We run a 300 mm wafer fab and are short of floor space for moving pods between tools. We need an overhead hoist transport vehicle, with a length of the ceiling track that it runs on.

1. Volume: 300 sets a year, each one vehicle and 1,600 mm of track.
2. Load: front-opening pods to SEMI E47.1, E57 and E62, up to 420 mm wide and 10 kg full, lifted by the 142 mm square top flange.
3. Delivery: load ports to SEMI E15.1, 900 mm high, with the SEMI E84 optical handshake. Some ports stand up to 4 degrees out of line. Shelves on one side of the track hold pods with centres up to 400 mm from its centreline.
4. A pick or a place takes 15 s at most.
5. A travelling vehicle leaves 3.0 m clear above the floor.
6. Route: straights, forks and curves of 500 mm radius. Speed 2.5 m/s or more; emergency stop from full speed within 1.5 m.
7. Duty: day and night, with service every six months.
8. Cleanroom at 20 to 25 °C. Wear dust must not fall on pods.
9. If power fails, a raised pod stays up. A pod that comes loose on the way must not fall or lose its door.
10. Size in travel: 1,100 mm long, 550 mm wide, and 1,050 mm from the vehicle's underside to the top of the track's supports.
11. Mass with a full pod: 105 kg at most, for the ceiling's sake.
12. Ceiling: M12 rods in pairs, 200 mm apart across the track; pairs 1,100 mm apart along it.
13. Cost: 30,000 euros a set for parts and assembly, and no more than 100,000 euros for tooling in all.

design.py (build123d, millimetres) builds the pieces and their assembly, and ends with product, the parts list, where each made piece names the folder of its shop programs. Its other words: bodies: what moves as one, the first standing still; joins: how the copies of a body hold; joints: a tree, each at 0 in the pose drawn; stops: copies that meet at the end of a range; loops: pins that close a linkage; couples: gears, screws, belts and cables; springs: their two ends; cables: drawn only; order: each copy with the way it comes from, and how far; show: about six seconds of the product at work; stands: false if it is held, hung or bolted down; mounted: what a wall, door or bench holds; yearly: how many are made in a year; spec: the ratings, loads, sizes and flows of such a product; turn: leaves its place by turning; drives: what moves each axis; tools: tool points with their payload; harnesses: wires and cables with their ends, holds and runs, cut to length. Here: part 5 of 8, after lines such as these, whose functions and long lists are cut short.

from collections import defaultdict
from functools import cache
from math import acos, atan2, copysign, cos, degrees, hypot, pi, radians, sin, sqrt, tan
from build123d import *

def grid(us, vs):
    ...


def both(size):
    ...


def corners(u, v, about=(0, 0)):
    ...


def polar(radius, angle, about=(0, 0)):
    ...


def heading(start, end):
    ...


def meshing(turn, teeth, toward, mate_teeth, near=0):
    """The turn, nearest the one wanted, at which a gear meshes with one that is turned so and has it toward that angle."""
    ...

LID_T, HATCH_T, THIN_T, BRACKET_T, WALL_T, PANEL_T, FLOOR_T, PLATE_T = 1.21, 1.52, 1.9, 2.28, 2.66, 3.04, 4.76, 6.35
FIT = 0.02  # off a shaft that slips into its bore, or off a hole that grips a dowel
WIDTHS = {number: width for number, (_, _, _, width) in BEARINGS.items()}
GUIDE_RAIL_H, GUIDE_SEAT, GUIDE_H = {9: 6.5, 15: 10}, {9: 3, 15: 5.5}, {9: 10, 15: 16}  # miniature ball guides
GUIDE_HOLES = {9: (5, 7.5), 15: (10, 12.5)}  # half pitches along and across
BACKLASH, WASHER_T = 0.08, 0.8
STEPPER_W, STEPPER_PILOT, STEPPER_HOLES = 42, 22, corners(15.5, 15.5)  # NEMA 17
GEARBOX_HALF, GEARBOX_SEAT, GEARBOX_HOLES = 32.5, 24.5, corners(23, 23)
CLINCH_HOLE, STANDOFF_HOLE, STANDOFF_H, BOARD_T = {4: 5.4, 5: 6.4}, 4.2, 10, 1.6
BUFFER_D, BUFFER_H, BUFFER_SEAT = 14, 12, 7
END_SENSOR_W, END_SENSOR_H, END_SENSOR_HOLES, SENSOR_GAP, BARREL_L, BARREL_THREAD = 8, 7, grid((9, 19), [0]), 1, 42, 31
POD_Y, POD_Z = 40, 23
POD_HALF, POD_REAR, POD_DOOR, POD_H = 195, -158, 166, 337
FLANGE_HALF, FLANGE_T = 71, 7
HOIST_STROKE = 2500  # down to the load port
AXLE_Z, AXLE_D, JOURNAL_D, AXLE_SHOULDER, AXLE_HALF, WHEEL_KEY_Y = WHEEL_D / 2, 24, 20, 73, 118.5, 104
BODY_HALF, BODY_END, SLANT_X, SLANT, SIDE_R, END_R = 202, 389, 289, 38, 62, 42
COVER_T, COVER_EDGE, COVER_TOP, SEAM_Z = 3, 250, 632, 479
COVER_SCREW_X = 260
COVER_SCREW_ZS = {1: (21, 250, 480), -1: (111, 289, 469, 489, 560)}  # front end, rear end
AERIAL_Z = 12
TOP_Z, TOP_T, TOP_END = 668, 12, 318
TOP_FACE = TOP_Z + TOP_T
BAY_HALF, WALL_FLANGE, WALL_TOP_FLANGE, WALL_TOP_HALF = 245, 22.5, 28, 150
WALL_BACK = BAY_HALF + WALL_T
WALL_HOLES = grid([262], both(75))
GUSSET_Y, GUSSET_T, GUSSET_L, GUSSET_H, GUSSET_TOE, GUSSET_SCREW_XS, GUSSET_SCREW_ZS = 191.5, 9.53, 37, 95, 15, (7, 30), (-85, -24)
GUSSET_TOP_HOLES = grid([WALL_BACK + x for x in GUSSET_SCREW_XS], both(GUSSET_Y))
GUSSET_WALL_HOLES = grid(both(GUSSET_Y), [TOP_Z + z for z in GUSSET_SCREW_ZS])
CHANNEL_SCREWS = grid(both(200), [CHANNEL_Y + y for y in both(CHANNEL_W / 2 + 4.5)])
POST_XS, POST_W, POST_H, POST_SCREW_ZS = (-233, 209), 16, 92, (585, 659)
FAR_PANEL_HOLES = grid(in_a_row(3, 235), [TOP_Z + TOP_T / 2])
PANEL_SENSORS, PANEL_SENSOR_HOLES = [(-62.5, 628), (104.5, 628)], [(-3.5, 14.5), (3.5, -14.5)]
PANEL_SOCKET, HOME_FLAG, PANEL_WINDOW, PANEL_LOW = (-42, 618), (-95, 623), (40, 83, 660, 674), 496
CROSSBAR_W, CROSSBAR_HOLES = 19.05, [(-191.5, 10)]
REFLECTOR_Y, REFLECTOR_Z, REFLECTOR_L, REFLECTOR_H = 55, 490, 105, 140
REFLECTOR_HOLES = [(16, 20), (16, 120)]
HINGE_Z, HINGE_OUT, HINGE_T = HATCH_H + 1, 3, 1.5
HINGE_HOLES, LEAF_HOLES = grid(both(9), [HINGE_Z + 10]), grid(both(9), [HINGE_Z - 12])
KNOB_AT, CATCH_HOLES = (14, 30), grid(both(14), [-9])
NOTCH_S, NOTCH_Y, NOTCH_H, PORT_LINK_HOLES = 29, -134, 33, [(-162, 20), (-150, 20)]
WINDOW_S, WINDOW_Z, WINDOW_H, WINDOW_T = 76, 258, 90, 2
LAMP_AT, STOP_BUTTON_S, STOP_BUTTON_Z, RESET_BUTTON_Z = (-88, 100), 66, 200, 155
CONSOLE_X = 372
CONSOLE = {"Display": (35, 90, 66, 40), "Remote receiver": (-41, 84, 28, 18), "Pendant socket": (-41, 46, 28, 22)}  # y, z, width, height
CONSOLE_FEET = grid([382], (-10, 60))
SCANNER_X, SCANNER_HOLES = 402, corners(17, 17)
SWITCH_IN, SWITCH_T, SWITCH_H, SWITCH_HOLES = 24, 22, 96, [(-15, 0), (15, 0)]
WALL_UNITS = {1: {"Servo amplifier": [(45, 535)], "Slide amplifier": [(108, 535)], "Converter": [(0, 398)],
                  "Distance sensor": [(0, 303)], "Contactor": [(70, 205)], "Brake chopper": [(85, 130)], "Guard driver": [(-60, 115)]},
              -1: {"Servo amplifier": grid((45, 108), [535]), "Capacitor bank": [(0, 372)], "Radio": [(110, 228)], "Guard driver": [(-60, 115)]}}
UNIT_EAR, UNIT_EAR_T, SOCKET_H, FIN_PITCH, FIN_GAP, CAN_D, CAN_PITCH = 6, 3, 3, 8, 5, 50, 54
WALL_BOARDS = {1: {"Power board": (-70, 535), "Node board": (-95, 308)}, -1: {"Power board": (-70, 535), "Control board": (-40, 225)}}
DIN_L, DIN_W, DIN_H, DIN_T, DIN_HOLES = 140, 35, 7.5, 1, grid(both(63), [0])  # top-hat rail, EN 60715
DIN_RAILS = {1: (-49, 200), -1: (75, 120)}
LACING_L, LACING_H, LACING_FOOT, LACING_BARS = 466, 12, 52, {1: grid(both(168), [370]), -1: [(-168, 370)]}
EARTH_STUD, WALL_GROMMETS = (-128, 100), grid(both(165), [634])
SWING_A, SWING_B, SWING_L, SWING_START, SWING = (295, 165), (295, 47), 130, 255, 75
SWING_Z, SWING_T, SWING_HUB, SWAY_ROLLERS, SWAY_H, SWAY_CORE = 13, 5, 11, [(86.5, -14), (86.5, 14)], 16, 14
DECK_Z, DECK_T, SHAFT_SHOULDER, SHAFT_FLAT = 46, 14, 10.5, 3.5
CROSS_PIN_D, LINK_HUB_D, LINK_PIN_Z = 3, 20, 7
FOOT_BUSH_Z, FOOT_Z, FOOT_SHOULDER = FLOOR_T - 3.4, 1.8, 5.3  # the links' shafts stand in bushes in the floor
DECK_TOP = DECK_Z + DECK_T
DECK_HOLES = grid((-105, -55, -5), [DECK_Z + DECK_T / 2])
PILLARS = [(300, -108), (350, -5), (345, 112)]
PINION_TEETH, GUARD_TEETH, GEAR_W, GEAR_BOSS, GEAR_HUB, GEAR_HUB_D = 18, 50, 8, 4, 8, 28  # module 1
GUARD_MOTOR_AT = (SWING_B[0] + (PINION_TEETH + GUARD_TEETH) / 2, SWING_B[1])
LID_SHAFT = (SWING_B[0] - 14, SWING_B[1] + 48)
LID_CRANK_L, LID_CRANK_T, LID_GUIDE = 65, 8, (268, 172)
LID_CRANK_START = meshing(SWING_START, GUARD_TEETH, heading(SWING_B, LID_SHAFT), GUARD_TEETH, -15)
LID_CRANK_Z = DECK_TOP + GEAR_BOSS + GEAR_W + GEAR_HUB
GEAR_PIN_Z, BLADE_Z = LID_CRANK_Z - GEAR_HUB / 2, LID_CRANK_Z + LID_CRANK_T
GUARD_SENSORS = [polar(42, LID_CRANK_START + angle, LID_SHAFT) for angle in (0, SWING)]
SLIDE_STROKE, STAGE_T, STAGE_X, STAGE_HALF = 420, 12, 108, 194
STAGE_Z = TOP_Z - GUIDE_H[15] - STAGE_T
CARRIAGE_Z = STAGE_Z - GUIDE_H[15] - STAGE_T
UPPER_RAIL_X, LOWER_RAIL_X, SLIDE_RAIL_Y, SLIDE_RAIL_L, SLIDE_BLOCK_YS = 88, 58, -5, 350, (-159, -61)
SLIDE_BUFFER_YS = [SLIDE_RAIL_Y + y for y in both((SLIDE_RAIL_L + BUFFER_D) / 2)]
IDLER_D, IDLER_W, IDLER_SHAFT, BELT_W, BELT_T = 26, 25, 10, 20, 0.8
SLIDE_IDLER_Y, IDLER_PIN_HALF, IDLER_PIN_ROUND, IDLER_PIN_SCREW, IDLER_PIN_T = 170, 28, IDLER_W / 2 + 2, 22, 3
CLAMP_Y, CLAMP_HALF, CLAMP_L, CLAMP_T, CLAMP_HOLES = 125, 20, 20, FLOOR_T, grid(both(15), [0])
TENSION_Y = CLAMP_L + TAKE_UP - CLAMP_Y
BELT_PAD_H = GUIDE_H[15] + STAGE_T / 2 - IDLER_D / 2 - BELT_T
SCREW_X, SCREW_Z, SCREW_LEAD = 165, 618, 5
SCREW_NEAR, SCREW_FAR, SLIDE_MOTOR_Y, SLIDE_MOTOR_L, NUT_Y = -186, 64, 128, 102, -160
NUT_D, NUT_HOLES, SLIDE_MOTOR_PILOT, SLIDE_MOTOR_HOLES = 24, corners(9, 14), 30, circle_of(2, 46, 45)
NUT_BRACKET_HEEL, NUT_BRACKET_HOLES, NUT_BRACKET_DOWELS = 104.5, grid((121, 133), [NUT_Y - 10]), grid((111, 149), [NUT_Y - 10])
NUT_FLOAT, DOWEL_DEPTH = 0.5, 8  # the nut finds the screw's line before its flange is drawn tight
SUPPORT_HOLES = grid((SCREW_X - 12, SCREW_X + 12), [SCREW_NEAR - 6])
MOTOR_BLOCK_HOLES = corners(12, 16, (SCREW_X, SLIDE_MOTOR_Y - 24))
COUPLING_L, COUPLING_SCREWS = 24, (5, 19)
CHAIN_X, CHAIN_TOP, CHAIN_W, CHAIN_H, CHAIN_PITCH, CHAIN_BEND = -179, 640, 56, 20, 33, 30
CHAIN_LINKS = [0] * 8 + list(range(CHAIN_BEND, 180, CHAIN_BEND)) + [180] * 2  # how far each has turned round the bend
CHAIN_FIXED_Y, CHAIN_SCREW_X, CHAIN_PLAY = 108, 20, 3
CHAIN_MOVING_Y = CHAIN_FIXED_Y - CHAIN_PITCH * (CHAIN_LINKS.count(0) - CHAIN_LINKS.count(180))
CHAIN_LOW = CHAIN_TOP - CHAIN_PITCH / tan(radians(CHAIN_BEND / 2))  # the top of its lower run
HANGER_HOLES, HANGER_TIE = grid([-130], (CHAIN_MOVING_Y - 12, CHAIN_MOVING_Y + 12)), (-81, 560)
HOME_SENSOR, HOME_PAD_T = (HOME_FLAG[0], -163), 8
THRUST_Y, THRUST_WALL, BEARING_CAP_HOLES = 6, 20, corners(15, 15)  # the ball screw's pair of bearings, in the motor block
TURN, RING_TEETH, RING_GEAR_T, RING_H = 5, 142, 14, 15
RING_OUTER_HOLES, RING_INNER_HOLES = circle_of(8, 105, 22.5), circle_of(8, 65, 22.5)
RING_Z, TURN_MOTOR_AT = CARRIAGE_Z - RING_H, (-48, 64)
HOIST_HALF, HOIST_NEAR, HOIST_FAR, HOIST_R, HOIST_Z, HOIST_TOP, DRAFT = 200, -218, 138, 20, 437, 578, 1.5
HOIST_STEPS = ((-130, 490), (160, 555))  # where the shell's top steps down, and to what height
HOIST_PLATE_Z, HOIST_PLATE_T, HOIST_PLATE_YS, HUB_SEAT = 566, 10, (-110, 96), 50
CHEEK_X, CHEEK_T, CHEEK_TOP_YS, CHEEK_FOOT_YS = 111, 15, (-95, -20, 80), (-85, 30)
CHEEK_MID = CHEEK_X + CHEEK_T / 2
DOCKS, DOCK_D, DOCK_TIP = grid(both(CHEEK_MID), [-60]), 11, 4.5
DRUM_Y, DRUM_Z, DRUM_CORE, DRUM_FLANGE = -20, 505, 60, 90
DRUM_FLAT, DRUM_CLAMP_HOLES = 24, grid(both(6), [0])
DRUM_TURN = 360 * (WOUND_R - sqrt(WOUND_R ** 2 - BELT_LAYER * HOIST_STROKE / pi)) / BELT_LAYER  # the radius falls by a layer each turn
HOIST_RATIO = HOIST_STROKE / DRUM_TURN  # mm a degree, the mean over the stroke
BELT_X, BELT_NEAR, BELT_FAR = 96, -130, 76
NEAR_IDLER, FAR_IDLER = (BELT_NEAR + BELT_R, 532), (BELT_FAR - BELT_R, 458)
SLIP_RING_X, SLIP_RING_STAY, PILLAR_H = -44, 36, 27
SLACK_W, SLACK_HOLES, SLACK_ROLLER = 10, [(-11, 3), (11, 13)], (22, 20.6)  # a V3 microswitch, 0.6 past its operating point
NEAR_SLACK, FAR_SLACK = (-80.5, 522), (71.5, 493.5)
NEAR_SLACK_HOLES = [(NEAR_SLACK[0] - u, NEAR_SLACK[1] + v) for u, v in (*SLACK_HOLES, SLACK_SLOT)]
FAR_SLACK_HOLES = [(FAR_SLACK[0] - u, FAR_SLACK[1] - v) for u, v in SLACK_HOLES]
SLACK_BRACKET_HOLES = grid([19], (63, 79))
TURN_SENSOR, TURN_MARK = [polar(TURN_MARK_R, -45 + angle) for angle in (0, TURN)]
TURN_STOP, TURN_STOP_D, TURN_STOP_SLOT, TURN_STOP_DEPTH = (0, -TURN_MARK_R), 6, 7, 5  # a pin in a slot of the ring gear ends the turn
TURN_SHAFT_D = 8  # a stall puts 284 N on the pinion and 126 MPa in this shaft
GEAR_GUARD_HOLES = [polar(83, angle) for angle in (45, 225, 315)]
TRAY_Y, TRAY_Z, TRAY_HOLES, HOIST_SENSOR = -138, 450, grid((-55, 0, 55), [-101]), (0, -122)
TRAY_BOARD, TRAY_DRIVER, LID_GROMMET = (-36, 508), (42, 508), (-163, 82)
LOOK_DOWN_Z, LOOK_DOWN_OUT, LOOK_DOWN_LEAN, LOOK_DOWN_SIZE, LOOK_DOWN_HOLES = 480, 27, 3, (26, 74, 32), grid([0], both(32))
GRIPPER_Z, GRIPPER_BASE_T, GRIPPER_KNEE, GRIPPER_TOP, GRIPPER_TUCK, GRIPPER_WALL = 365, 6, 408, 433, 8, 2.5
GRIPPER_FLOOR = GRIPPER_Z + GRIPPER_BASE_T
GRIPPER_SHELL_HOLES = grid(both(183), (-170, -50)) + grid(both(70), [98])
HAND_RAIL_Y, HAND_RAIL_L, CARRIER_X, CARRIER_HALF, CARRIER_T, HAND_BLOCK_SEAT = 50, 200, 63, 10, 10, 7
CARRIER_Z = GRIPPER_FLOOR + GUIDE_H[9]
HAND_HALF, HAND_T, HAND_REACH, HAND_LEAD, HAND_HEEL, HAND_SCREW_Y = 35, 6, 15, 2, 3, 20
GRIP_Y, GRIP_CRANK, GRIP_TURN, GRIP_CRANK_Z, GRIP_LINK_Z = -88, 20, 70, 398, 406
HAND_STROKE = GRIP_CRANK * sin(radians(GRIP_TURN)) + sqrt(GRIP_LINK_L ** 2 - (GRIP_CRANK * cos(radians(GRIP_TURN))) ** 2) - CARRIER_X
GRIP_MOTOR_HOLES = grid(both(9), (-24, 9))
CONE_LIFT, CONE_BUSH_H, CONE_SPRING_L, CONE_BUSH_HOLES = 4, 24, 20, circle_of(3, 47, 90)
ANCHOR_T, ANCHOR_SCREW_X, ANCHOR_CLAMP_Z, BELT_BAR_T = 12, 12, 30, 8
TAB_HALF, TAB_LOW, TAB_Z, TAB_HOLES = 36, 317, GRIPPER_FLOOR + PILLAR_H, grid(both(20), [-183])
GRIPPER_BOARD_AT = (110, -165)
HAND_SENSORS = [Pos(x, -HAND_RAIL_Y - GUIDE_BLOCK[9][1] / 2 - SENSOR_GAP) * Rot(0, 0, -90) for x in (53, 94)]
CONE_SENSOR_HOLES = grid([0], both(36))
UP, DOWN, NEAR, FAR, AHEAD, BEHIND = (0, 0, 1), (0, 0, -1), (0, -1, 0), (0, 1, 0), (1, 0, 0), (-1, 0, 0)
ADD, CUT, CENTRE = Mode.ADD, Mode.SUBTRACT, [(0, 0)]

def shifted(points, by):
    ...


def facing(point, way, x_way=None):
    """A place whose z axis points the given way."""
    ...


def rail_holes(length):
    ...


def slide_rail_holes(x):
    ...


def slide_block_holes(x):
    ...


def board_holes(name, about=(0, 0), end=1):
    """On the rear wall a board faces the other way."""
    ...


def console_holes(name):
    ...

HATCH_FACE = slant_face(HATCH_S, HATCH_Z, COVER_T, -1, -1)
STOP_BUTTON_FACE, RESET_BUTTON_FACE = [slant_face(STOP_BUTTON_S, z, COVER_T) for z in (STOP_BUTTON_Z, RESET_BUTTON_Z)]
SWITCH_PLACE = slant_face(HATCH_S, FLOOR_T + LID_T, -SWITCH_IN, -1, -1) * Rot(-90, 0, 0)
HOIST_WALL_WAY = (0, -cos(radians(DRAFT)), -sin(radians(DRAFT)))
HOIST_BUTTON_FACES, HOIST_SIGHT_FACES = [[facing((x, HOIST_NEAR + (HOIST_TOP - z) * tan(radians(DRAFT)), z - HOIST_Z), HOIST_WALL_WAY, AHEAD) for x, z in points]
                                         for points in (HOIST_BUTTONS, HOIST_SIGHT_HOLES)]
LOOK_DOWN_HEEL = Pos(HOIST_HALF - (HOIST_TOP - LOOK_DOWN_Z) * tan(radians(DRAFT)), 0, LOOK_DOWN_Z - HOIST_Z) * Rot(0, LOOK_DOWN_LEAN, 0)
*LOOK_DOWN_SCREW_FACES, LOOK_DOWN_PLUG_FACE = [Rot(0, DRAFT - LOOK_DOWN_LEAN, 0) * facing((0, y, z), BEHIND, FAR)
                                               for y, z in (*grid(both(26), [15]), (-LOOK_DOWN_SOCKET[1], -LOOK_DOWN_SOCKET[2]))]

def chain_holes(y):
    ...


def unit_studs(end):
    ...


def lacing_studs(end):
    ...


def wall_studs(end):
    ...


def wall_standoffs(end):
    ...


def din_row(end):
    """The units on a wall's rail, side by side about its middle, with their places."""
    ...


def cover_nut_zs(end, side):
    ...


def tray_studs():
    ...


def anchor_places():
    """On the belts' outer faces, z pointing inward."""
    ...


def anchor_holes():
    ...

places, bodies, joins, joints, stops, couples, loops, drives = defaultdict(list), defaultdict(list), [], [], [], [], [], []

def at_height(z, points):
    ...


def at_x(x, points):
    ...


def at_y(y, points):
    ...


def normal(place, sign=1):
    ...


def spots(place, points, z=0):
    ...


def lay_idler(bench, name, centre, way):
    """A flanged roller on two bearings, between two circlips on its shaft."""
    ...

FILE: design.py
def lay_guides(bench, name, x, face, on, moves):
    """Two rails under a plate, with their blocks and end buffers."""
    ends = grid(both(x), SLIDE_BUFFER_YS)
    bench.many("Slide rail", [facing(at, DOWN, FAR) for at in at_height(face, grid(both(x), [SLIDE_RAIL_Y]))], DOWN, on)
    bench.fasten("Cap screw M3x12", at_height(face - GUIDE_SEAT[15], slide_rail_holes(x)), DOWN, on)
    blocks = [bench.many("Slide block", [facing(at, DOWN, FAR) for at in at_height(face, grid(both(x), [y]))], FAR, moves, travel=SLIDE_RAIL_L + 40)[0] for y in SLIDE_BLOCK_YS]
    buffers = bench.fasten("Buffer", at_height(face, ends), DOWN, on)
    bench.fasten("Cap screw M4x16", at_height(face - BUFFER_SEAT, ends), DOWN, on)
    bench.joint(name, "slide", moves, (0, sum(SLIDE_BLOCK_YS) / 2, face - 8), FAR, [0, SLIDE_STROKE / 2], on)
    stops.extend({"joint": name, "at": at, "between": pair} for at, *pair in zip((0, SLIDE_STROKE / 2), blocks, buffers))


def lay_slide(vehicle):
    lay_guides(vehicle, "slide", UPPER_RAIL_X, TOP_Z, "frame", "middle stage")
    vehicle.put("Belt pad", (0, CLAMP_Y, TOP_Z - BELT_PAD_H), DOWN)
    vehicle.put("Belt clamp", (0, CLAMP_Y, TOP_Z - BELT_PAD_H - BELT_T - CLAMP_T), DOWN)
    vehicle.fasten("Flat screw M4x25", at_height(TOP_FACE, shifted(CLAMP_HOLES, (0, CLAMP_Y))), UP)

    stage, level = vehicle.aside("middle stage", "middle stage"), STAGE_Z + STAGE_T / 2
    plate = stage.put("Middle stage", (0, 0, STAGE_Z))
    stage.many("Bracket dowel", at_height(STAGE_Z - DOWEL_DEPTH + 1, NUT_BRACKET_DOWELS), DOWN, join=(plate, "press"))
    for k, y in enumerate(both(SLIDE_IDLER_Y), 1):
        pin = stage.aside("idler pin")
        pin.put("Idler pin", facing((0, y, level), AHEAD, UP))
        lay_idler(pin, f"slide idler {k}", (0, y, level), AHEAD)
        stage.fit(pin, UP)
    stage.fasten("Button screw M4x8", at_height(level + IDLER_PIN_T, corners(IDLER_PIN_SCREW, SLIDE_IDLER_Y)), UP)
    vehicle.fit(stage, DOWN)
    vehicle.fasten("Cap screw M3x16", at_height(STAGE_Z, slide_block_holes(UPPER_RAIL_X)), DOWN, stage.body)
    vehicle.put("Slide belt", (0, 0, level), body=stage.body, in_place="threaded")

    feed = vehicle.aside("ball screw", frame=Pos(SCREW_X, 0, SCREW_Z))
    along = [facing((0, y, 0), FAR, AHEAD) for y in (0, SCREW_FAR + THRUST_Y, SCREW_FAR + THRUST_Y + WIDTHS["608"], SCREW_FAR + THRUST_WALL, SCREW_FAR + 26)]
    block = feed.put("Motor block", (0, SCREW_FAR, 0))
    rings = [feed.bearing("608", seat, FAR, block, "ball screw") for seat in along[1:3]]
    feed.put("Bearing cap", along[3], DOWN)
    feed.fasten("Button screw M3x12", spots(along[3], BEARING_CAP_HOLES, PANEL_T), FAR)
    screw, nut = feed.unit([("Ball screw", along[0], "ball screw"), ("Ball nut", (0, NUT_Y, 0), stage.body)], NEAR)
    feed.put("Screw lock nut", along[3], FAR, "ball screw")
    feed.put("Coupling", along[4], FAR, "ball screw")
    motor = feed.unit([("Slide motor case", (0, SLIDE_MOTOR_Y, 0), None), ("Slide motor shaft", facing((0, SLIDE_MOTOR_Y, 0), NEAR, AHEAD), "ball screw")], FAR)
    feed.fasten("Cap screw M4x12", at_y(SLIDE_MOTOR_Y + 5, SLIDE_MOTOR_HOLES), FAR)
    for z in COUPLING_SCREWS:
        feed.set_screw(5, along[4], z, 3.5, "ball screw")
    feed.put("Nut bracket", (0, NUT_Y, 0), NEAR, stage.body)
    feed.fasten("Cap screw M4x16", at_y(NUT_Y + 8, NUT_HOLES), FAR, stage.body)
    tail = facing((0, SCREW_NEAR, 0), NEAR)
    rings.append(feed.unit([("Inner ring 688", tail, "ball screw"), ("Outer ring 688", tail, None)], NEAR)[0])
    feed.put("Screw support", (0, SCREW_NEAR, 0), NEAR)
    feed.joint("ball screw", "hinge", "ball screw", (0, SCREW_FAR, 0), FAR)
    joins.extend([inner, screw, "press"] for inner in rings)
    vehicle.fit(feed, DOWN)
    vehicle.fasten("Flat screw M5x25", at_height(TOP_FACE, SUPPORT_HOLES + MOTOR_BLOCK_HOLES), UP)
    vehicle.fasten("Cap screw M5x35", at_height(SCREW_Z, NUT_BRACKET_HOLES), DOWN, stage.body)

    clamps = at_height(CARRIAGE_Z + STAGE_T + BELT_PAD_H + BELT_T, grid([0], (-CLAMP_Y, TENSION_Y)))
    vehicle.many("Belt clamp", clamps, body="carriage", path=[[35, 0, 0], [0, 0, -60]])
    lay_guides(vehicle, "reach", LOWER_RAIL_X, STAGE_Z, stage.body, "carriage")
    tensioner = vehicle.aside("belt tensioner", "carriage", Pos(0, 0, CARRIAGE_Z + STAGE_T))
    tensioner.put("Belt pad", (0, -CLAMP_Y, 0))
    tensioner.fasten("Cap screw M4x35", [(0, -CLAMP_Y - CLAMP_L / 2, BELT_PAD_H / 2)], NEAR)
    tensioner.put("Tension pad", (0, TENSION_Y, 0), FAR)
    vehicle.fit(tensioner, DOWN)
    carriage = vehicle.aside("carriage", "carriage", Pos(0, 0, CARRIAGE_Z))
    carriage.put("Slide carriage")
    carriage.put("Sensor pad", (*HOME_SENSOR, -HOME_PAD_T), DOWN)
    carriage.put("Slide sensor", facing((*HOME_SENSOR, -HOME_PAD_T), DOWN, AHEAD), DOWN)
    carriage.fasten("Flat screw M3x25", at_height(STAGE_T, shifted(PANEL_SENSOR_HOLES, HOME_SENSOR)), UP)
    vehicle.fit(carriage, DOWN)
    vehicle.fasten("Cap screw M3x16", at_height(CARRIAGE_Z, slide_block_holes(LOWER_RAIL_X)), DOWN, "carriage")
    vehicle.fasten("Flat screw M4x25", at_height(CARRIAGE_Z, shifted(CLAMP_HOLES, (0, -CLAMP_Y))), DOWN, "carriage")
    vehicle.fasten("Button screw M4x25", at_height(CARRIAGE_Z, shifted(CLAMP_HOLES, (0, TENSION_Y))), DOWN, "carriage")

    couples.append({"follows": "ball screw", "drive": "slide", "ratio": -360 / SCREW_LEAD, "between": [screw, nut], "unit": True})
    couples.append({"follows": "reach", "drive": "slide", "ratio": 1, "cable": True})
    # 0.32 N m x 2 pi x 0.9 on a lead of 5; the carriage has half this force and twice this speed. A curve asks 0.08 N m of the brake
    drives.append({"joint": "slide", "by": motor, "rated": 360, "peak": 1080, "speed": 250, "brake": True})


def lay_cable_chain(vehicle):
    chain, links, pin = vehicle.aside("cable chain"), [], (CHAIN_FIXED_Y + CHAIN_PITCH / 2, CHAIN_TOP - CHAIN_H / 2)
    owners = ["frame", *(f"chain link {k}" for k in range(1, len(CHAIN_LINKS) - 1)), "carriage"]
    for k, (angle, body) in enumerate(zip(CHAIN_LINKS, owners)):
        links.append((("Outer chain link", "Inner chain link")[k % 2] if "link" in body else "Chain end", Pos(CHAIN_X, *pin) * Rot(angle, 0, 0), body))
        if body == "carriage":
            loops.append({"between": [owners[k - 1], body], "at": chain.point((CHAIN_X, *pin)), "axis": AHEAD})
        elif body != "frame":
            bent = angle - CHAIN_LINKS[k - 1]
            chain.joint(body, "hinge", body, (CHAIN_X, *pin), AHEAD, [-CHAIN_PLAY - bent, CHAIN_BEND + CHAIN_PLAY - bent], owners[k - 1], limp=True)
        pin = polar(CHAIN_PITCH, 180 + angle, pin)
    chain.unit(links)
    chain.put("Chain hanger", (0, CHAIN_MOVING_Y, CARRIAGE_Z), AHEAD, "carriage")
    chain.fasten("Cap screw M4x16", at_height(CHAIN_LOW + BRACKET_T, chain_holes(CHAIN_MOVING_Y)), UP, "carriage")
    chain.put("Chain post", (CHAIN_X, CHAIN_FIXED_Y, CHAIN_TOP), UP)
    vehicle.fit(chain, DOWN)
    vehicle.fasten("Flat screw M4x60", at_height(TOP_FACE, chain_holes(CHAIN_FIXED_Y)), UP)
    vehicle.fasten("Cap screw M4x12", at_height(CARRIAGE_Z - BRACKET_T, HANGER_HOLES), DOWN, "carriage")

def lay_hoist(vehicle):
    axis = Pos(0, POD_Y)
    vehicle.unit([("Turning ring outer", axis * Pos(0, 0, RING_Z), "carriage"), ("Turning ring inner", axis * Pos(0, 0, RING_Z), "hoist")], DOWN)
    gear = vehicle.put("Ring gear", axis * Pos(0, 0, RING_Z - RING_GEAR_T), DOWN, "carriage")
    vehicle.fasten("Cap screw M5x35", spots(axis, RING_OUTER_HOLES, RING_Z - RING_GEAR_T + 5.5), DOWN, "carriage")

    head, top = vehicle.aside("hoist plate", "hoist", axis), HOIST_PLATE_Z + HOIST_PLATE_T
    plate = head.put("Hoist plate", (0, 0, HOIST_PLATE_Z))
    pin = head.put("Stop pin", (*TURN_STOP, HOIST_PLATE_Z + 1), UP, join=(plate, "press"))
    stops.extend({"joint": "turn", "at": at, "between": [pin, gear]} for at in both(TURN))
    motor, pinion = lay_pinion_motor(head, "Turn", "turn pinion", (*TURN_MOTOR_AT, HOIST_PLATE_Z), meshing(0, RING_TEETH, heading((0, 0), TURN_MOTOR_AT), PINION_TEETH), RING_Z - RING_GEAR_T)
    head.fasten("Cap screw M3x10", at_height(HOIST_PLATE_Z + 6, shifted(STEPPER_HOLES, TURN_MOTOR_AT)), UP)
    stay = (SLIP_RING_X, DRUM_Y - SLIP_RING_STAY)
    head.put("Tab pillar", (*stay, HOIST_PLATE_Z - PILLAR_H), DOWN)
    head.fasten("Flat screw M4x16", [(*stay, top)], UP)
    head.barrel_sensor((*TURN_SENSOR, RING_Z - RING_GEAR_T - SENSOR_GAP), UP, RING_Z - RING_GEAR_T - SENSOR_GAP - HOIST_PLATE_Z, DOWN)
    feeler = head.aside("slack switch")
    feeler.put("Switch bracket", (0, 0, HOIST_PLATE_Z))
    feeler.put("Slack switch", facing((0, *FAR_SLACK), AHEAD, NEAR), BEHIND)
    feeler.fasten("Cap screw M3x16", at_x(-SLACK_W / 2, FAR_SLACK_HOLES), BEHIND)
    feeler.fasten("Nut M3", at_x(SLACK_W / 2 + THIN_T, FAR_SLACK_HOLES), AHEAD)
    head.fit(feeler, DOWN)
    head.fasten("Button screw M4x10", at_height(HOIST_PLATE_Z - THIN_T, SLACK_BRACKET_HOLES), DOWN)
    lid = head.put("Hoist lid", (0, 0, top), UP)
    head.put("Lid grommet", (*LID_GROMMET, HOIST_STEPS[0][1] - 2), UP, join=(lid, "snap"))
    head.put("Gear guard", (0, 0, top + LID_T), UP)
    head.fasten("Button screw M3x12", at_height(top + LID_T + 3, GEAR_GUARD_HOLES), UP)
    head.put("Turning hub", (0, 0, top), UP)
    head.joint("turn", "hinge", "hoist", (0, 0, RING_Z + RING_H / 2), UP, [-TURN, TURN], "carriage")
    vehicle.fit(head, DOWN)
    vehicle.fasten("Cap screw M5x45", spots(axis, RING_INNER_HOLES, HOIST_PLATE_Z), DOWN, "hoist")

    winch = vehicle.aside("winch", "hoist", axis)
    centre, gearbox = facing((0, DRUM_Y, DRUM_Z), AHEAD, UP), CHEEK_X + CHEEK_T + GEARBOX_HALF
    spindle = winch.put("Drum shaft", centre, body="drums")
    for x, way, keyed in ((0, AHEAD, DOWN), (-BELT_X, AHEAD, UP), (BELT_X, BEHIND, UP)):
        place, wound = [facing((x, DRUM_Y, DRUM_Z), along, keyed) for along in (way, AHEAD)]
        flat = tuple(-Vector(keyed))
        winch.put("Wide key", wound * Pos(AXLE_D / 2, 0), keyed, "drums")
        winch.put("Drum", place, normal(place, -1), "drums", travel=230)
        winch.set_screw(6, place * Rot(0, 0, -90), IDLER_W / 2 + 5, (AXLE_D - FIT) / 2, "drums")
        winch.put("Drum clamp", place, flat, "drums")
        winch.fasten("Flat screw M3x10", spots(wound, [(-DRUM_FLAT - BELT_T - 3, y) for y, _ in DRUM_CLAMP_HOLES]), flat, "drums")
        winch.put("Near belt" if x else "Far belt", wound, body="drums", in_place="wound")
        if not x:
            collector = centre * Pos(0, 0, SLIP_RING_X)
            winch.unit([("Slip ring stator", collector, None), ("Slip ring rotor", collector, "drums")], BEHIND, travel=120)
            winch.set_screw(6, collector * Rot(0, 0, 180), 20, (AXLE_D - FIT) / 2, "drums")
    wire_drum(winch)
    for end, piece in ((-1, "Plain cheek"), (1, "Motor cheek")):
        side = winch.aside("cheek", frame=Pos(end * CHEEK_X, DRUM_Y, DRUM_Z))
        joins.append([side.bearing("6004", facing((0, 0, 0), (end, 0, 0)), (-end, 0, 0), side.put(piece), "drums"), spindle, "press"])
        inward, switch_at = BELT_X - CHEEK_X, (NEAR_SLACK[0] - DRUM_Y, NEAR_SLACK[1] - DRUM_Z)
        for part, x in (("Switch pad", (inward + SLACK_W / 2) / 2), ("Slack switch", inward)):
            side.put(part, facing((end * x, *switch_at), BEHIND, NEAR), (-end, 0, 0))
        for length, seat, hole in zip((25, 16, 16), (-1, -1, 1), shifted(NEAR_SLACK_HOLES, (-DRUM_Y, -DRUM_Z))):
            side.fasten(f"Cap screw M3x{length}", [(end * (inward + seat * SLACK_W / 2), *hole)], (-end, 0, 0))
        winch.fit(side, (end, 0, 0))
        for name, at, xs in (("Near", NEAR_IDLER, both(BELT_X)), ("Far", FAR_IDLER, [0])) if end < 0 else ():
            rod = winch.aside("idler shaft")
            rod.put(f"{name} idler shaft", facing((0, *at), AHEAD, UP))
            for k, x in enumerate(xs, 1):
                lay_idler(rod, f"{name.lower()} belt idler {k}", (x, *at), BEHIND if x < 0 else AHEAD)
            winch.fit(rod, DOWN)
        winch.fasten("Flat screw M5x25", at_x(end * (CHEEK_X + CHEEK_T), [NEAR_IDLER, FAR_IDLER]), (end, 0, 0))
    winch.put("Key", centre * Pos(JOURNAL_D / 2, 0, gearbox), UP, "drums")
    lying = facing((gearbox, DRUM_Y, DRUM_Z), AHEAD, FAR)
    case, _, output = winch.unit([("Hoist motor case", lying, None), ("Hoist motor encoder", lying, None), ("Hoist motor output", centre * Pos(0, 0, gearbox), "drums")], AHEAD)
    winch.fasten("Cap screw M5x70", spots(lying, GEARBOX_HOLES, GEARBOX_SEAT), AHEAD)
    winch.put("Shaft washer", centre * Pos(0, 0, gearbox + GEARBOX_HALF - 5), AHEAD, "drums")
    winch.fasten("Flat screw M5x16", spots(centre, CENTRE, gearbox + GEARBOX_HALF - 1), AHEAD, "drums")
    winch.joint("drums", "hinge", "drums", (0, DRUM_Y, DRUM_Z), AHEAD, [0, DRUM_TURN])
    vehicle.fit(winch, DOWN)
    vehicle.fasten("Cap screw M5x20", spots(axis, grid(both(CHEEK_MID), CHEEK_TOP_YS), top + LID_T), UP, "hoist")
    vehicle.fasten("Button screw M4x8", spots(axis, [stay], HOIST_PLATE_Z - PILLAR_H - 1.5), DOWN, "hoist")
    lay_hoist_tray(vehicle, axis)

    couples.append({"follows": "turn pinion", "drive": "turn", "ratio": RING_TEETH / PINION_TEETH, "between": [pinion, gear]})
    couples.append({"follows": "hoist", "drive": "drums", "ratio": HOIST_RATIO, "drum": "Near belt-1"})
    # 1.9 N m x 142 / 18 x 0.95; 1.27 N m x 12 x 0.87, which lifts 310 N on full drums
    drives.append({"joint": "turn", "by": motor, "rated": 14, "peak": 18, "speed": 20, "brake": False})
    drives.append({"joint": "drums", "by": [case, output], "rated": 13.2, "peak": 39, "speed": 1500, "brake": True})


def lay_hoist_tray(vehicle, axis):
    tray, holes = vehicle.aside("hoist tray", "hoist", axis), board_holes("Hoist board", TRAY_BOARD)
    sheet = tray.put("Hoist tray")
    tray.fasten("Standoff", at_y(TRAY_Y + THIN_T, holes), NEAR, join=(sheet, "press"))
    tray.fasten("Clinch stud", at_y(TRAY_Y + THIN_T, tray_studs()), NEAR, join=(sheet, "press"))
    tray.put("Hoist board", facing(*at_y(TRAY_Y + THIN_T - STANDOFF_H, [TRAY_BOARD]), NEAR, AHEAD), NEAR)
    tray.fasten("Button screw M3x8", at_y(TRAY_Y + THIN_T - STANDOFF_H - BOARD_T, holes), NEAR)
    tray.put("Turn driver", facing(*at_y(TRAY_Y, [TRAY_DRIVER]), NEAR, UP), NEAR)
    tray.fasten("Nut M4", at_y(TRAY_Y - UNIT_EAR_T, tray_studs()), NEAR)
    tray.barrel_sensor((*HOIST_SENSOR, HOIST_Z), DOWN, TRAY_Z + THIN_T - HOIST_Z, UP, "Home sensor")
    tray.fasten("Thin nut M8x1", [(*HOIST_SENSOR, TRAY_Z)], DOWN)
    vehicle.fit(tray, NEAR, 120)
    vehicle.fasten("Button screw M4x10", spots(axis, TRAY_HOLES, HOIST_PLATE_Z - THIN_T), DOWN, "hoist")


def lay_hoist_shell(vehicle):
    axis = Pos(0, POD_Y)
    shell = vehicle.aside("hoist shell", "hoist", axis * Pos(0, 0, HOIST_Z))
    shell.put("Hoist shell")
    shell.many("Hoist button", HOIST_BUTTON_FACES, HOIST_WALL_WAY)
    shell.many("Thin nut M16x1", [face * Pos(0, 0, -COVER_T - 8) for face in HOIST_BUTTON_FACES], normal(HOIST_BUTTON_FACES[0], -1))
    eye = shell.aside("look-down sensor", frame=LOOK_DOWN_HEEL)
    eye.put("Look down bracket")
    eye.put("Look down sensor", facing((LOOK_DOWN_OUT, 0, 0), DOWN, AHEAD), DOWN)
    eye.fasten("Button screw M3x8", at_height(PANEL_T, shifted(LOOK_DOWN_HOLES, (LOOK_DOWN_OUT, 0))), UP)
    shell.fit(eye, AHEAD)
    seats = [LOOK_DOWN_HEEL * face * Pos(0, 0, COVER_T) for face in LOOK_DOWN_SCREW_FACES]
    shell.many("Button screw M3x8", seats, normal(seats[0]))
    vehicle.fit(shell, DOWN)
    vehicle.fasten("Button screw M4x10", spots(axis, grid(both(CHEEK_MID), CHEEK_FOOT_YS), HOIST_Z), DOWN, "hoist")


def lay_pinion_motor(bench, kind, body, face, turn, teeth_z):
    """A stepper under a plate, its pinion set on the shaft beforehand."""
    drive, hub = bench.aside("pinion motor"), Pos(*face[:2], teeth_z) * Rot(0, 0, turn)
    motor = drive.unit([(f"{kind} motor case", face, None), (f"{kind} motor shaft", Pos(*face) * Rot(0, 0, turn), body)])
    piece, bore = ("Turn pinion", TURN_SHAFT_D) if kind == "Turn" else ("Pinion", 5)
    pinion = drive.put(piece, hub, UP, body)
    drive.set_screw(5, hub, -GEAR_HUB / 2, bore / 2 - 0.5, body)
    drive.joint(body, "hinge", body, face, UP)
    bench.fit(drive, DOWN)
    return motor, pinion


def lay_gripper(track):
    """It is hung on the belts last, and levelled at the two near anchors."""
    gripper = track.aside("gripper", "gripper", Pos(0, POD_Y))
    base, flange = gripper.put("Gripper base", (0, 0, GRIPPER_Z)), POD_Z + POD_H
    holes = board_holes("Gripper board", GRIPPER_BOARD_AT)
    gripper.many("Standoff", at_height(GRIPPER_Z, holes), DOWN, join=(base, "press"))
    gripper.put("Gripper board", (*GRIPPER_BOARD_AT, GRIPPER_Z + STANDOFF_H), UP)
    gripper.fasten("Button screw M3x8", at_height(GRIPPER_Z + STANDOFF_H + BOARD_T, holes), UP)

    bush = gripper.put("Cone bush", (0, 0, GRIPPER_FLOOR), UP)
    gripper.fasten("Cap screw M3x10", at_height(GRIPPER_FLOOR + 4, CONE_BUSH_HOLES), UP)
    gripper.put("Cone spring", (0, 0, flange + 1), DOWN)
    cone = gripper.put("Centring cone", (0, 0, flange), DOWN, "cone")
    clip = gripper.put("Circlip", (0, 0, GRIPPER_FLOOR + CONE_BUSH_H), UP, "cone")
    gripper.joint("cone", "slide", "cone", (0, 0, GRIPPER_FLOOR + CONE_BUSH_H), UP, [0, CONE_LIFT])
    stops.extend([{"joint": "cone", "at": 0, "between": [clip, bush]}, {"joint": "cone", "at": CONE_LIFT, "between": [cone, bush]}])
    gripper.many("Tab pillar", at_height(GRIPPER_FLOOR, CONE_SENSOR_HOLES), UP)
    gripper.fasten("Flat screw M4x12", at_height(GRIPPER_Z, CONE_SENSOR_HOLES), DOWN)
    gripper.put("Cone sensor", (0, 0, TAB_Z), UP)
    gripper.fasten("Button screw M4x8", at_height(TAB_Z + 2, CONE_SENSOR_HOLES), UP)
    gripper.end_sensors("End sensor", HAND_SENSORS, GRIPPER_FLOOR)

    motor = gripper.unit([("Grip motor case", (0, GRIP_Y, GRIPPER_FLOOR), None), ("Grip motor shaft", (0, GRIP_Y, GRIPPER_FLOOR + 26), "centre link")], UP)
    gripper.fasten("Flat screw M3x10", at_height(GRIPPER_Z, shifted(GRIP_MOTOR_HOLES, (0, GRIP_Y))), DOWN)
    gripper.put("Centre link", (0, GRIP_Y, GRIP_CRANK_Z), UP, "centre link")
    gripper.set_screw(6, Pos(0, GRIP_Y), (GRIP_CRANK_Z + GRIP_LINK_Z) / 2, 2.5, "centre link")
    gripper.joint("grip", "hinge", "centre link", (0, GRIP_Y, GRIP_CRANK_Z), DOWN, [0, GRIP_TURN])
    gripper.many("Hand rail", at_height(GRIPPER_FLOOR, grid([0], both(HAND_RAIL_Y))), UP)
    gripper.fasten("Cap screw M3x8", at_height(GRIPPER_FLOOR + GUIDE_SEAT[9], grid(rail_holes(HAND_RAIL_L), both(HAND_RAIL_Y))), UP)
    for name, end in (("front", 1), ("rear", -1)):
        body, link, out, x = f"{name} hand", f"{name} hand link", (end, 0, 0), end * CARRIER_X
        blocks, inner, outer = grid([x], both(HAND_RAIL_Y)), (0, GRIP_Y + end * GRIP_CRANK), (x, GRIP_Y)
        gripper.many("Hand block", at_height(GRIPPER_FLOOR, blocks), out, body)
        gripper.put("Hand carrier", (x, 0, CARRIER_Z), UP, body)
        gripper.fasten("Cap screw M3x10", at_height(CARRIER_Z + HAND_BLOCK_SEAT, [hole for at in blocks for hole in corners(*GUIDE_HOLES[9], at)]), UP, body)
        bar = gripper.put("Hand link", Pos(*inner, GRIP_LINK_Z + 0.2) * Rot(0, 0, heading(inner, outer)), UP, link)
        gripper.many("Short link bush", at_height(GRIP_LINK_Z + 0.05, (inner, outer)), UP, link, (bar, "press"))
        gripper.fasten("Short link pin", [(*inner, GRIP_LINK_Z)], UP, "centre link")
        gripper.fasten("Short link pin", [(*outer, GRIP_LINK_Z)], UP, body)
        gripper.joint(body, "slide", body, (x, 0, CARRIER_Z), out, [0, HAND_STROKE])
        gripper.joint(link, "hinge", link, (*inner, GRIP_LINK_Z + 2), UP, on="centre link")
        loops.append({"between": [link, body], "at": gripper.point((*outer, GRIP_LINK_Z + 2)), "axis": UP})

    gripper.put("Gripper shell", (0, 0, GRIPPER_FLOOR), UP)
    gripper.fasten("Button screw M3x8", at_height(GRIPPER_FLOOR + GRIPPER_WALL, GRIPPER_SHELL_HOLES), UP)
    for place in anchor_places():
        anchor = gripper.aside("belt anchor", frame=Pos(0, 0, GRIPPER_FLOOR) * place)
        anchor.put("Belt anchor")
        anchor.put("Belt end", way=UP)
        anchor.put("Belt bar", (0, ANCHOR_CLAMP_Z, 2 * BELT_T), AHEAD)
        anchor.fasten("Cap screw M4x20", at_height(-ANCHOR_T, shifted(CLAMP_HOLES, (0, ANCHOR_CLAMP_Z))), DOWN)
        gripper.fit(anchor, UP)
    gripper.many("Tab pillar", at_height(GRIPPER_FLOOR, TAB_HOLES), UP)
    gripper.fasten("Flat screw M4x16", at_height(GRIPPER_Z, anchor_holes()), DOWN)
    gripper.many("Dock post", at_height(GRIPPER_FLOOR, DOCKS), UP)
    gripper.fasten("Flat screw M4x12", at_height(GRIPPER_Z, TAB_HOLES + DOCKS), DOWN)
    gripper.put("Gripper tab", (0, 0, TAB_Z), NEAR)
    gripper.fasten("Button screw M4x8", at_height(TAB_Z + WALL_T, TAB_HOLES), UP)
    wire_gripper(gripper, base)

    hands, hand_x = {"front hand": 1, "rear hand": -1}, CARRIER_X + CARRIER_HALF  # they are set level on a pod's flange, and then screwed tight
    for body, end in hands.items():
        hand = gripper.put("Hand", facing((end * hand_x, 0, flange - FLANGE_T), UP, (end, 0, 0)), DOWN, body)
        stops.extend({"joint": body, "at": at, "between": [hand, base]} for at in (0, HAND_STROKE))
    gripper.unit([(f"Pod {part}", (0, 0, POD_Z), None) for part in ("shell", "rear plate", "door", "base", "conveyor rim", "tag")], DOWN,
                 aside={"Hand-1": [HAND_REACH, 0, 0], "Hand-2": [-HAND_REACH, 0, 0]})
    for body, end in hands.items():
        gripper.fasten("Cap screw M4x16", at_x(end * (hand_x + HAND_T), grid(both(HAND_SCREW_Y), [CARRIER_Z + CARRIER_T / 2])), (end, 0, 0), body)
    gripper.put("Gripper lid", (0, 0, GRIPPER_TOP - LID_T), UP)
    gripper.fasten("Button screw M4x8", at_height(GRIPPER_TOP, anchor_holes()), UP)
    buffers = gripper.fasten("Dock buffer", at_height(GRIPPER_TOP, DOCKS), UP)
    stops.append({"joint": "drums", "at": 0, "between": [buffers[0], "Plain cheek-1"]})
    gripper.joint("hoist", "cord", "gripper", (0, BELT_FAR, FAR_IDLER[1]), DOWN, [0, HOIST_STROKE], "hoist")
    track.fit(gripper, DOWN, 450)
    drives.append({"joint": "grip", "by": motor, "rated": 1, "peak": 2, "speed": 150, "brake": True})  # the worm locks itself


def lay_guard(housing, name, end):
    """One motor swings a bar under the pod and two rollers to its side, and pushes the lid guard before its door."""
    def at(point, z):
        return (end * point[0], point[1], z)

    def turn(angle):
        return angle if end > 0 else 180 - angle

    def pointing(point, z, angle):
        return Pos(*at(point, z)) * Rot(0, 0, turn(angle) + 180)

    def flat(point, z, thickness, angle):
        """Flat pieces lie turned over in the rear end."""
        return facing(at(point, z + thickness * (end < 0)), (0, 0, end), (*polar(1, turn(angle)), 0))

    guard, closing = housing.aside("guard"), (0, 0, -end)
    swing, idle, bar, lid, blade = (f"{name} {part}" for part in ("guard", "roller link", "drop bar", "lid crank", "lid guard"))
    deck = guard.put("Guard deck", flat((0, 0), DECK_Z, DECK_T, 0))
    motor, pinion = lay_pinion_motor(guard, "Guard", f"{name} guard pinion", at(GUARD_MOTOR_AT, DECK_Z), turn(meshing(SWING_START, GUARD_TEETH, 0, PINION_TEETH)), DECK_TOP + GEAR_BOSS)
    guard.fasten("Cap screw M3x18", [at(hole, DECK_TOP) for hole in shifted(STEPPER_HOLES, GUARD_MOTOR_AT)], UP)
    for point in GUARD_SENSORS:
        guard.barrel_sensor(at(point, LID_CRANK_Z - SENSOR_GAP), UP, LID_CRANK_Z - SENSOR_GAP - DECK_TOP, UP)
    gears, spindles = [], {}
    for piece, body, point, z, angle in (("Swing shaft", swing, SWING_B, SWING_Z, SWING_START), ("Lid shaft", lid, LID_SHAFT, DECK_Z, LID_CRANK_START), ("Idle shaft", idle, SWING_A, SWING_Z, SWING_START)):
        rings = [guard.bearing("688", at(point, level), way, deck, body) for level, way in ((DECK_Z, DOWN), (DECK_TOP - WIDTHS["688"], UP))]
        spindle = spindles[body] = guard.put(piece, pointing(point, z, angle), DOWN, body)
        joins.extend([inner, spindle, "press"] for inner in rings)
        guard.joint(body, "hinge", body, at(point, DECK_Z + DECK_T / 2), closing, [0, SWING] if body == swing else None)
        if body != idle:
            gears.append(guard.put("Guard gear", pointing(point, DECK_TOP, angle), UP, body))
            guard.cross_pin("Gear pin", GEAR_HUB_D, pointing(point, GEAR_PIN_Z, angle), spindle, body)
        else:
            guard.put("Washer", at(point, DECK_TOP), UP, body)
            guard.fasten("Button screw M4x8", [at(point, DECK_TOP + WASHER_T)], UP, body)

    lever, wrist = pointing(LID_SHAFT, LID_CRANK_Z, LID_CRANK_START), polar(LID_CRANK_L, LID_CRANK_START, LID_SHAFT)
    guard.put("Lid crank", lever, UP, lid)
    guard.set_screw(6, lever, LID_CRANK_T / 2, 3.5, lid)
    guard.put("Guide pillar", at(LID_GUIDE, DECK_TOP), UP)
    guard.fasten("Cap screw M4x20", [at(LID_GUIDE, DECK_Z)], DOWN)
    plate = guard.put("Lid guard", flat(wrist, BLADE_Z + 0.2, FLOOR_T, heading(wrist, LID_GUIDE)), UP, blade)
    guard.put("Link bush", at(wrist, BLADE_Z + 0.05), UP, blade, (plate, "press"))
    guard.put("Link bush", at(LID_GUIDE, BLADE_Z), UP)
    guard.fasten("Link pin", [at(wrist, BLADE_Z)], UP, lid)
    guard.fasten("Link pin", [at(LID_GUIDE, BLADE_Z)], UP)
    guard.joint(blade, "hinge", blade, at(wrist, BLADE_Z + 2), UP, on=lid)

    linkage, bar_top = guard.aside("drop bar", bar), SWING_Z - 0.25
    tips = [polar(SWING_L, SWING_START, pivot) for pivot in (SWING_B, SWING_A)]
    linkage.put("Drop bar", at(tips[0], bar_top - FLOOR_T))
    for piece, pivot, tip, body in zip(("Swing link", "Roller link"), (SWING_B, SWING_A), tips, (swing, idle)):
        link = linkage.put(piece, pointing(pivot, SWING_Z, SWING_START), UP, body)
        linkage.put("Link bush", at(tip, bar_top + 0.05), UP, body, (link, "press"))
    linkage.fasten("Link pin", [at(tip, bar_top) for tip in tips], UP)
    linkage.joint(bar, "hinge", bar, at(tips[0], SWING_Z + 2), UP, on=swing)
    for k, foot in enumerate(spots(pointing(SWING_A, SWING_Z, SWING_START + 180), SWAY_ROLLERS, SWING_T), 1):
        roller = linkage.aside("sway roller", f"{name} sway roller {k}", Pos(*foot) * Pos(0, 0, 0.2))
        roller.put("Sway roller", join=(roller.put("Sway core"), "overmould"), in_place="poured")
        linkage.fit(roller, UP)
        linkage.fasten("Roller pin", [foot], UP, idle)
        linkage.joint(f"{name} sway roller {k}", "hinge", f"{name} sway roller {k}", (*foot[:2], foot[2] + SWAY_H / 2), UP, on=idle)
    guard.fit(linkage, DOWN)
    for pivot, body in ((SWING_B, swing), (SWING_A, idle)):
        guard.cross_pin("Hub pin", LINK_HUB_D, pointing(pivot, SWING_Z + LINK_PIN_Z, SWING_START), spindles[body], body)
    guard.many("Floor pillar", [at(point, FLOOR_T) for point in PILLARS], DOWN)
    guard.fasten("Cap screw M4x20", [at(point, DECK_TOP) for point in PILLARS], UP)
    housing.fit(guard, (end, 0, 0))
    housing.fasten("Button screw M5x16", at_x(end * BAY_HALF, DECK_HOLES), (-end, 0, 0))

    loops.append({"between": [bar, idle], "at": guard.point(at(tips[1], SWING_Z + 2)), "axis": UP})
    loops.append({"type": "slot", "between": [blade, "frame"], "at": guard.point(at(LID_GUIDE, BLADE_Z + 2)), "axis": UP, "along": (*polar(1, turn(heading(wrist, LID_GUIDE))), 0)})
    couples.append({"follows": lid, "drive": swing, "ratio": -1, "between": gears[::-1]})
    couples.append({"follows": f"{name} guard pinion", "drive": swing, "ratio": end * GUARD_TEETH / PINION_TEETH, "between": [pinion, gears[0]]})
    drives.append({"joint": swing, "by": motor, "rated": 1.1, "peak": 1.2, "speed": 130, "brake": False})  # 0.42 N m x 50 / 18 x 0.95


def lay_end_housing(vehicle, name, end):
    housing, out = vehicle.aside("end housing"), (end, 0, 0)

    def on_wall(x, points):
        return [facing(point, out, (0, end, 0)) for point in at_x(end * x, points)]

    wall = housing.put(f"{name.title()} wall")
    for side in (-1, 1):
        housing.fasten("Clinch nut M4", at_y(side * (BODY_HALF - WALL_T), grid([end * COVER_SCREW_X], cover_nut_zs(end, side))), (0, -side, 0), join=(wall, "press"))
    housing.fasten("Clinch nut M5", [(end * x, y, TOP_Z - WALL_T) for x, y in WALL_HOLES], DOWN, join=(wall, "press"))
    housing.many("Clinch stud", on_wall(BAY_HALF, wall_studs(end)), (-end, 0, 0), join=(wall, "press"))
    housing.many("Standoff", on_wall(BAY_HALF, wall_standoffs(end)), (-end, 0, 0), join=(wall, "press"))
    housing.many("Wall gusset", [facing((end * WALL_BACK, y, TOP_Z), UP, out) for y in both(GUSSET_Y)], out)
    housing.fasten("Button screw M4x10", at_x(end * BAY_HALF, GUSSET_WALL_HOLES), (-end, 0, 0))
    housing.many("Wall grommet", on_wall(BAY_HALF, WALL_GROMMETS), out, join=(wall, "snap"))
    for unit, points in WALL_UNITS[end].items():
        housing.many(unit, on_wall(WALL_BACK, points), out)
    housing.many("Lacing bar", on_wall(WALL_BACK, LACING_BARS[end]), out)
    housing.many("Earth tab", on_wall(WALL_BACK, [EARTH_STUD]), out)
    rail, = housing.many("DIN rail", on_wall(WALL_BACK, [DIN_RAILS[end]]), out)
    for thickness, studs in ((UNIT_EAR_T, unit_studs(end)), (THIN_T, lacing_studs(end)), (WASHER_T, [EARTH_STUD]), (DIN_T, shifted(DIN_HOLES, DIN_RAILS[end]))):
        housing.many("Nut M4", on_wall(WALL_BACK + thickness, studs), out)
    for unit, point in din_row(end):
        housing.many(unit, on_wall(WALL_BACK + DIN_H, [point]), out, join=(rail, "snap"))
    for board, point in WALL_BOARDS[end].items():
        housing.many(board, on_wall(BAY_HALF + STANDOFF_H, [point]), out)
    housing.many("Button screw M3x8", on_wall(BAY_HALF + STANDOFF_H + BOARD_T, wall_standoffs(end)), out)
    lay_guard(housing, name, end)

    floor = housing.aside("floor")
    plate = floor.put(f"{name.title()} floor")
    floor.many("Short link bush", [(end * x, y, FOOT_BUSH_Z) for x, y in (SWING_A, SWING_B)], UP, join=(plate, "press"))
    if end > 0:
        floor.put("Obstacle scanner", (SCANNER_X, 0, FLOOR_T), UP)
        floor.fasten("Flat screw M3x10", at_height(0, shifted(SCANNER_HOLES, (SCANNER_X, 0))), DOWN)
    else:
        floor.put("Switch shroud", SWITCH_PLACE, UP)
        floor.put("Main switch", SWITCH_PLACE, tuple(SWITCH_PLACE.y_axis.direction))
        floor.fasten("Flat screw M3x12", spots(SWITCH_PLACE, SWITCH_HOLES, -FLOOR_T - LID_T), DOWN)
        floor.put("Console bracket", (-CONSOLE_X, 0, FLOOR_T), UP)
        floor.fasten("Button screw M4x6", [(-x, y, FLOOR_T + THIN_T) for x, y in CONSOLE_FEET], UP)
        for piece, (y, z, _, _) in CONSOLE.items():
            floor.many(piece, on_wall(CONSOLE_X, [(y, z)]), out)
            floor.fasten("Button screw M3x8", at_x(THIN_T - CONSOLE_X, shifted(console_holes(piece), (y, z))), AHEAD)
    housing.fit(floor, DOWN)
    housing.fasten("Flat screw M4x12", [(end * x, y, 0) for x, y in PILLARS], DOWN)
    if end < 0:
        housing.put("Port link", (-WALL_BACK, 0, 0), DOWN)
        housing.fasten("Button screw M3x8", at_x(-BAY_HALF, PORT_LINK_HOLES), AHEAD)
        housing.fasten("Aerial", [(-COVER_SCREW_X, BODY_HALF, AERIAL_Z)], FAR)
    vehicle.fit(housing, DOWN)
    vehicle.fasten("Flat screw M5x20", [(end * x, y, TOP_FACE) for x, y in WALL_HOLES], UP)
    vehicle.fasten("Flat screw M4x20", [(end * x, y, TOP_FACE) for x, y in GUSSET_TOP_HOLES], UP)


def lay_near_panel(vehicle):
    panel, face = vehicle.aside("near panel"), -BODY_HALF - PANEL_T
    panel.put("Near panel")
    panel.many("Slide sensor", [facing(point, FAR, AHEAD) for point in at_y(-BODY_HALF, PANEL_SENSORS)], FAR)
    panel.fasten("Button screw M3x8", at_y(face, [hole for point in PANEL_SENSORS for hole in shifted(PANEL_SENSOR_HOLES, point)]), NEAR)
    panel.fasten("Service socket", at_y(face, [PANEL_SOCKET]), NEAR)
    panel.fasten("Thin nut M8x1", at_y(-BODY_HALF, [PANEL_SOCKET]), FAR)
    panel.many("Home flag", at_y(face, [HOME_FLAG]), NEAR)
    panel.fasten("Button screw M4x8", at_y(face - LID_T, [HOME_FLAG]), NEAR)
    panel.fasten("Nut M4", at_y(-BODY_HALF, [HOME_FLAG]), FAR)
    vehicle.fit(panel, NEAR)
    vehicle.fasten("Cover screw M4x10", at_y(face, grid(POST_XS, POST_SCREW_ZS)), NEAR)


def lay_covers(vehicle):
    vehicle.put("Channel cover", (0, 0, TOP_FACE), UP)
    vehicle.fasten("Button screw M3x8", at_height(TOP_FACE + LID_T, CHANNEL_SCREWS), UP)
    vehicle.put("Crossbar", way=DOWN)
    for end in (-1, 1):
        vehicle.fasten("Cap screw M5x16", at_x(end * WALL_BACK, CROSSBAR_HOLES), (end, 0, 0))

    front, skin = vehicle.aside("front cover"), BODY_END + COVER_T
    front.put("Sensor window", (0, 0, WINDOW_Z), BEHIND, join=(front.put("Front cover"), "glue"))
    front.fasten("Status lamp", [(skin, *LAMP_AT)], AHEAD)
    front.fasten("Thin nut M12x1", [(BODY_END, *LAMP_AT)], BEHIND)
    for button, face in (("Stop button", STOP_BUTTON_FACE), ("Reset button", RESET_BUTTON_FACE)):
        front.put(button, face, normal(face))
        front.fasten("Thin nut M16x1", spots(face, CENTRE, -COVER_T), normal(face, -1))
    vehicle.fit(front, AHEAD)

    lower = vehicle.aside("rear lower cover", frame=HATCH_FACE)
    lower.put("Rear lower cover", HATCH_FACE.inverse())
    catch = lower.put("Hatch catch", way=DOWN)
    lower.fasten("Button screw M3x8", at_height(0, CATCH_HOLES), UP)
    hatch = lower.put("Hatch", way=UP, body="hatch")
    leaves = lower.unit([("Hinge fixed leaf", Location(), None), ("Hinge moving leaf", Location(), "hatch")], UP)
    for holes, back, body in ((HINGE_HOLES, -COVER_T, None), (LEAF_HOLES, -HATCH_T, "hatch")):
        lower.fasten("Button screw M3x8", at_height(HINGE_T, holes), UP, body)
        lower.fasten("Nut M3", at_height(back, holes), DOWN, body)
    lower.put("Hatch knob", (*KNOB_AT, 0), UP, "hatch")
    lower.fasten("Button screw M4x8", [(*KNOB_AT, -HATCH_T)], DOWN, "hatch")
    lower.joint("hatch", "hinge", "hatch", (0, HINGE_Z, HINGE_OUT), BEHIND, [0, 176], holds_by=leaves)
    stops.append({"joint": "hatch", "at": 0, "between": [hatch, catch]})
    vehicle.fit(lower, BEHIND)

    upper, holes = vehicle.aside("rear upper cover"), shifted(REFLECTOR_HOLES, (REFLECTOR_Y, REFLECTOR_Z))
    upper.put("Rear upper cover")
    upper.put("Reflector", (-skin, REFLECTOR_Y, REFLECTOR_Z), BEHIND)
    upper.fasten("Button screw M4x10", at_x(-skin - BRACKET_T, holes), BEHIND)
    upper.fasten("Nut M4", at_x(-BODY_END, holes), AHEAD)
    vehicle.fit(upper, BEHIND)
    for side in (-1, 1):
        vehicle.fasten("Cover screw M4x10", at_y(side * (BODY_HALF + COVER_T), [(end * COVER_SCREW_X, z) for end, zs in COVER_SCREW_ZS.items() for z in zs]), (0, side, 0))
    vehicle.put("Far panel", way=FAR)
    vehicle.fasten("Cover screw M4x10", at_y(BODY_HALF + PANEL_T, FAR_PANEL_HOLES), FAR)
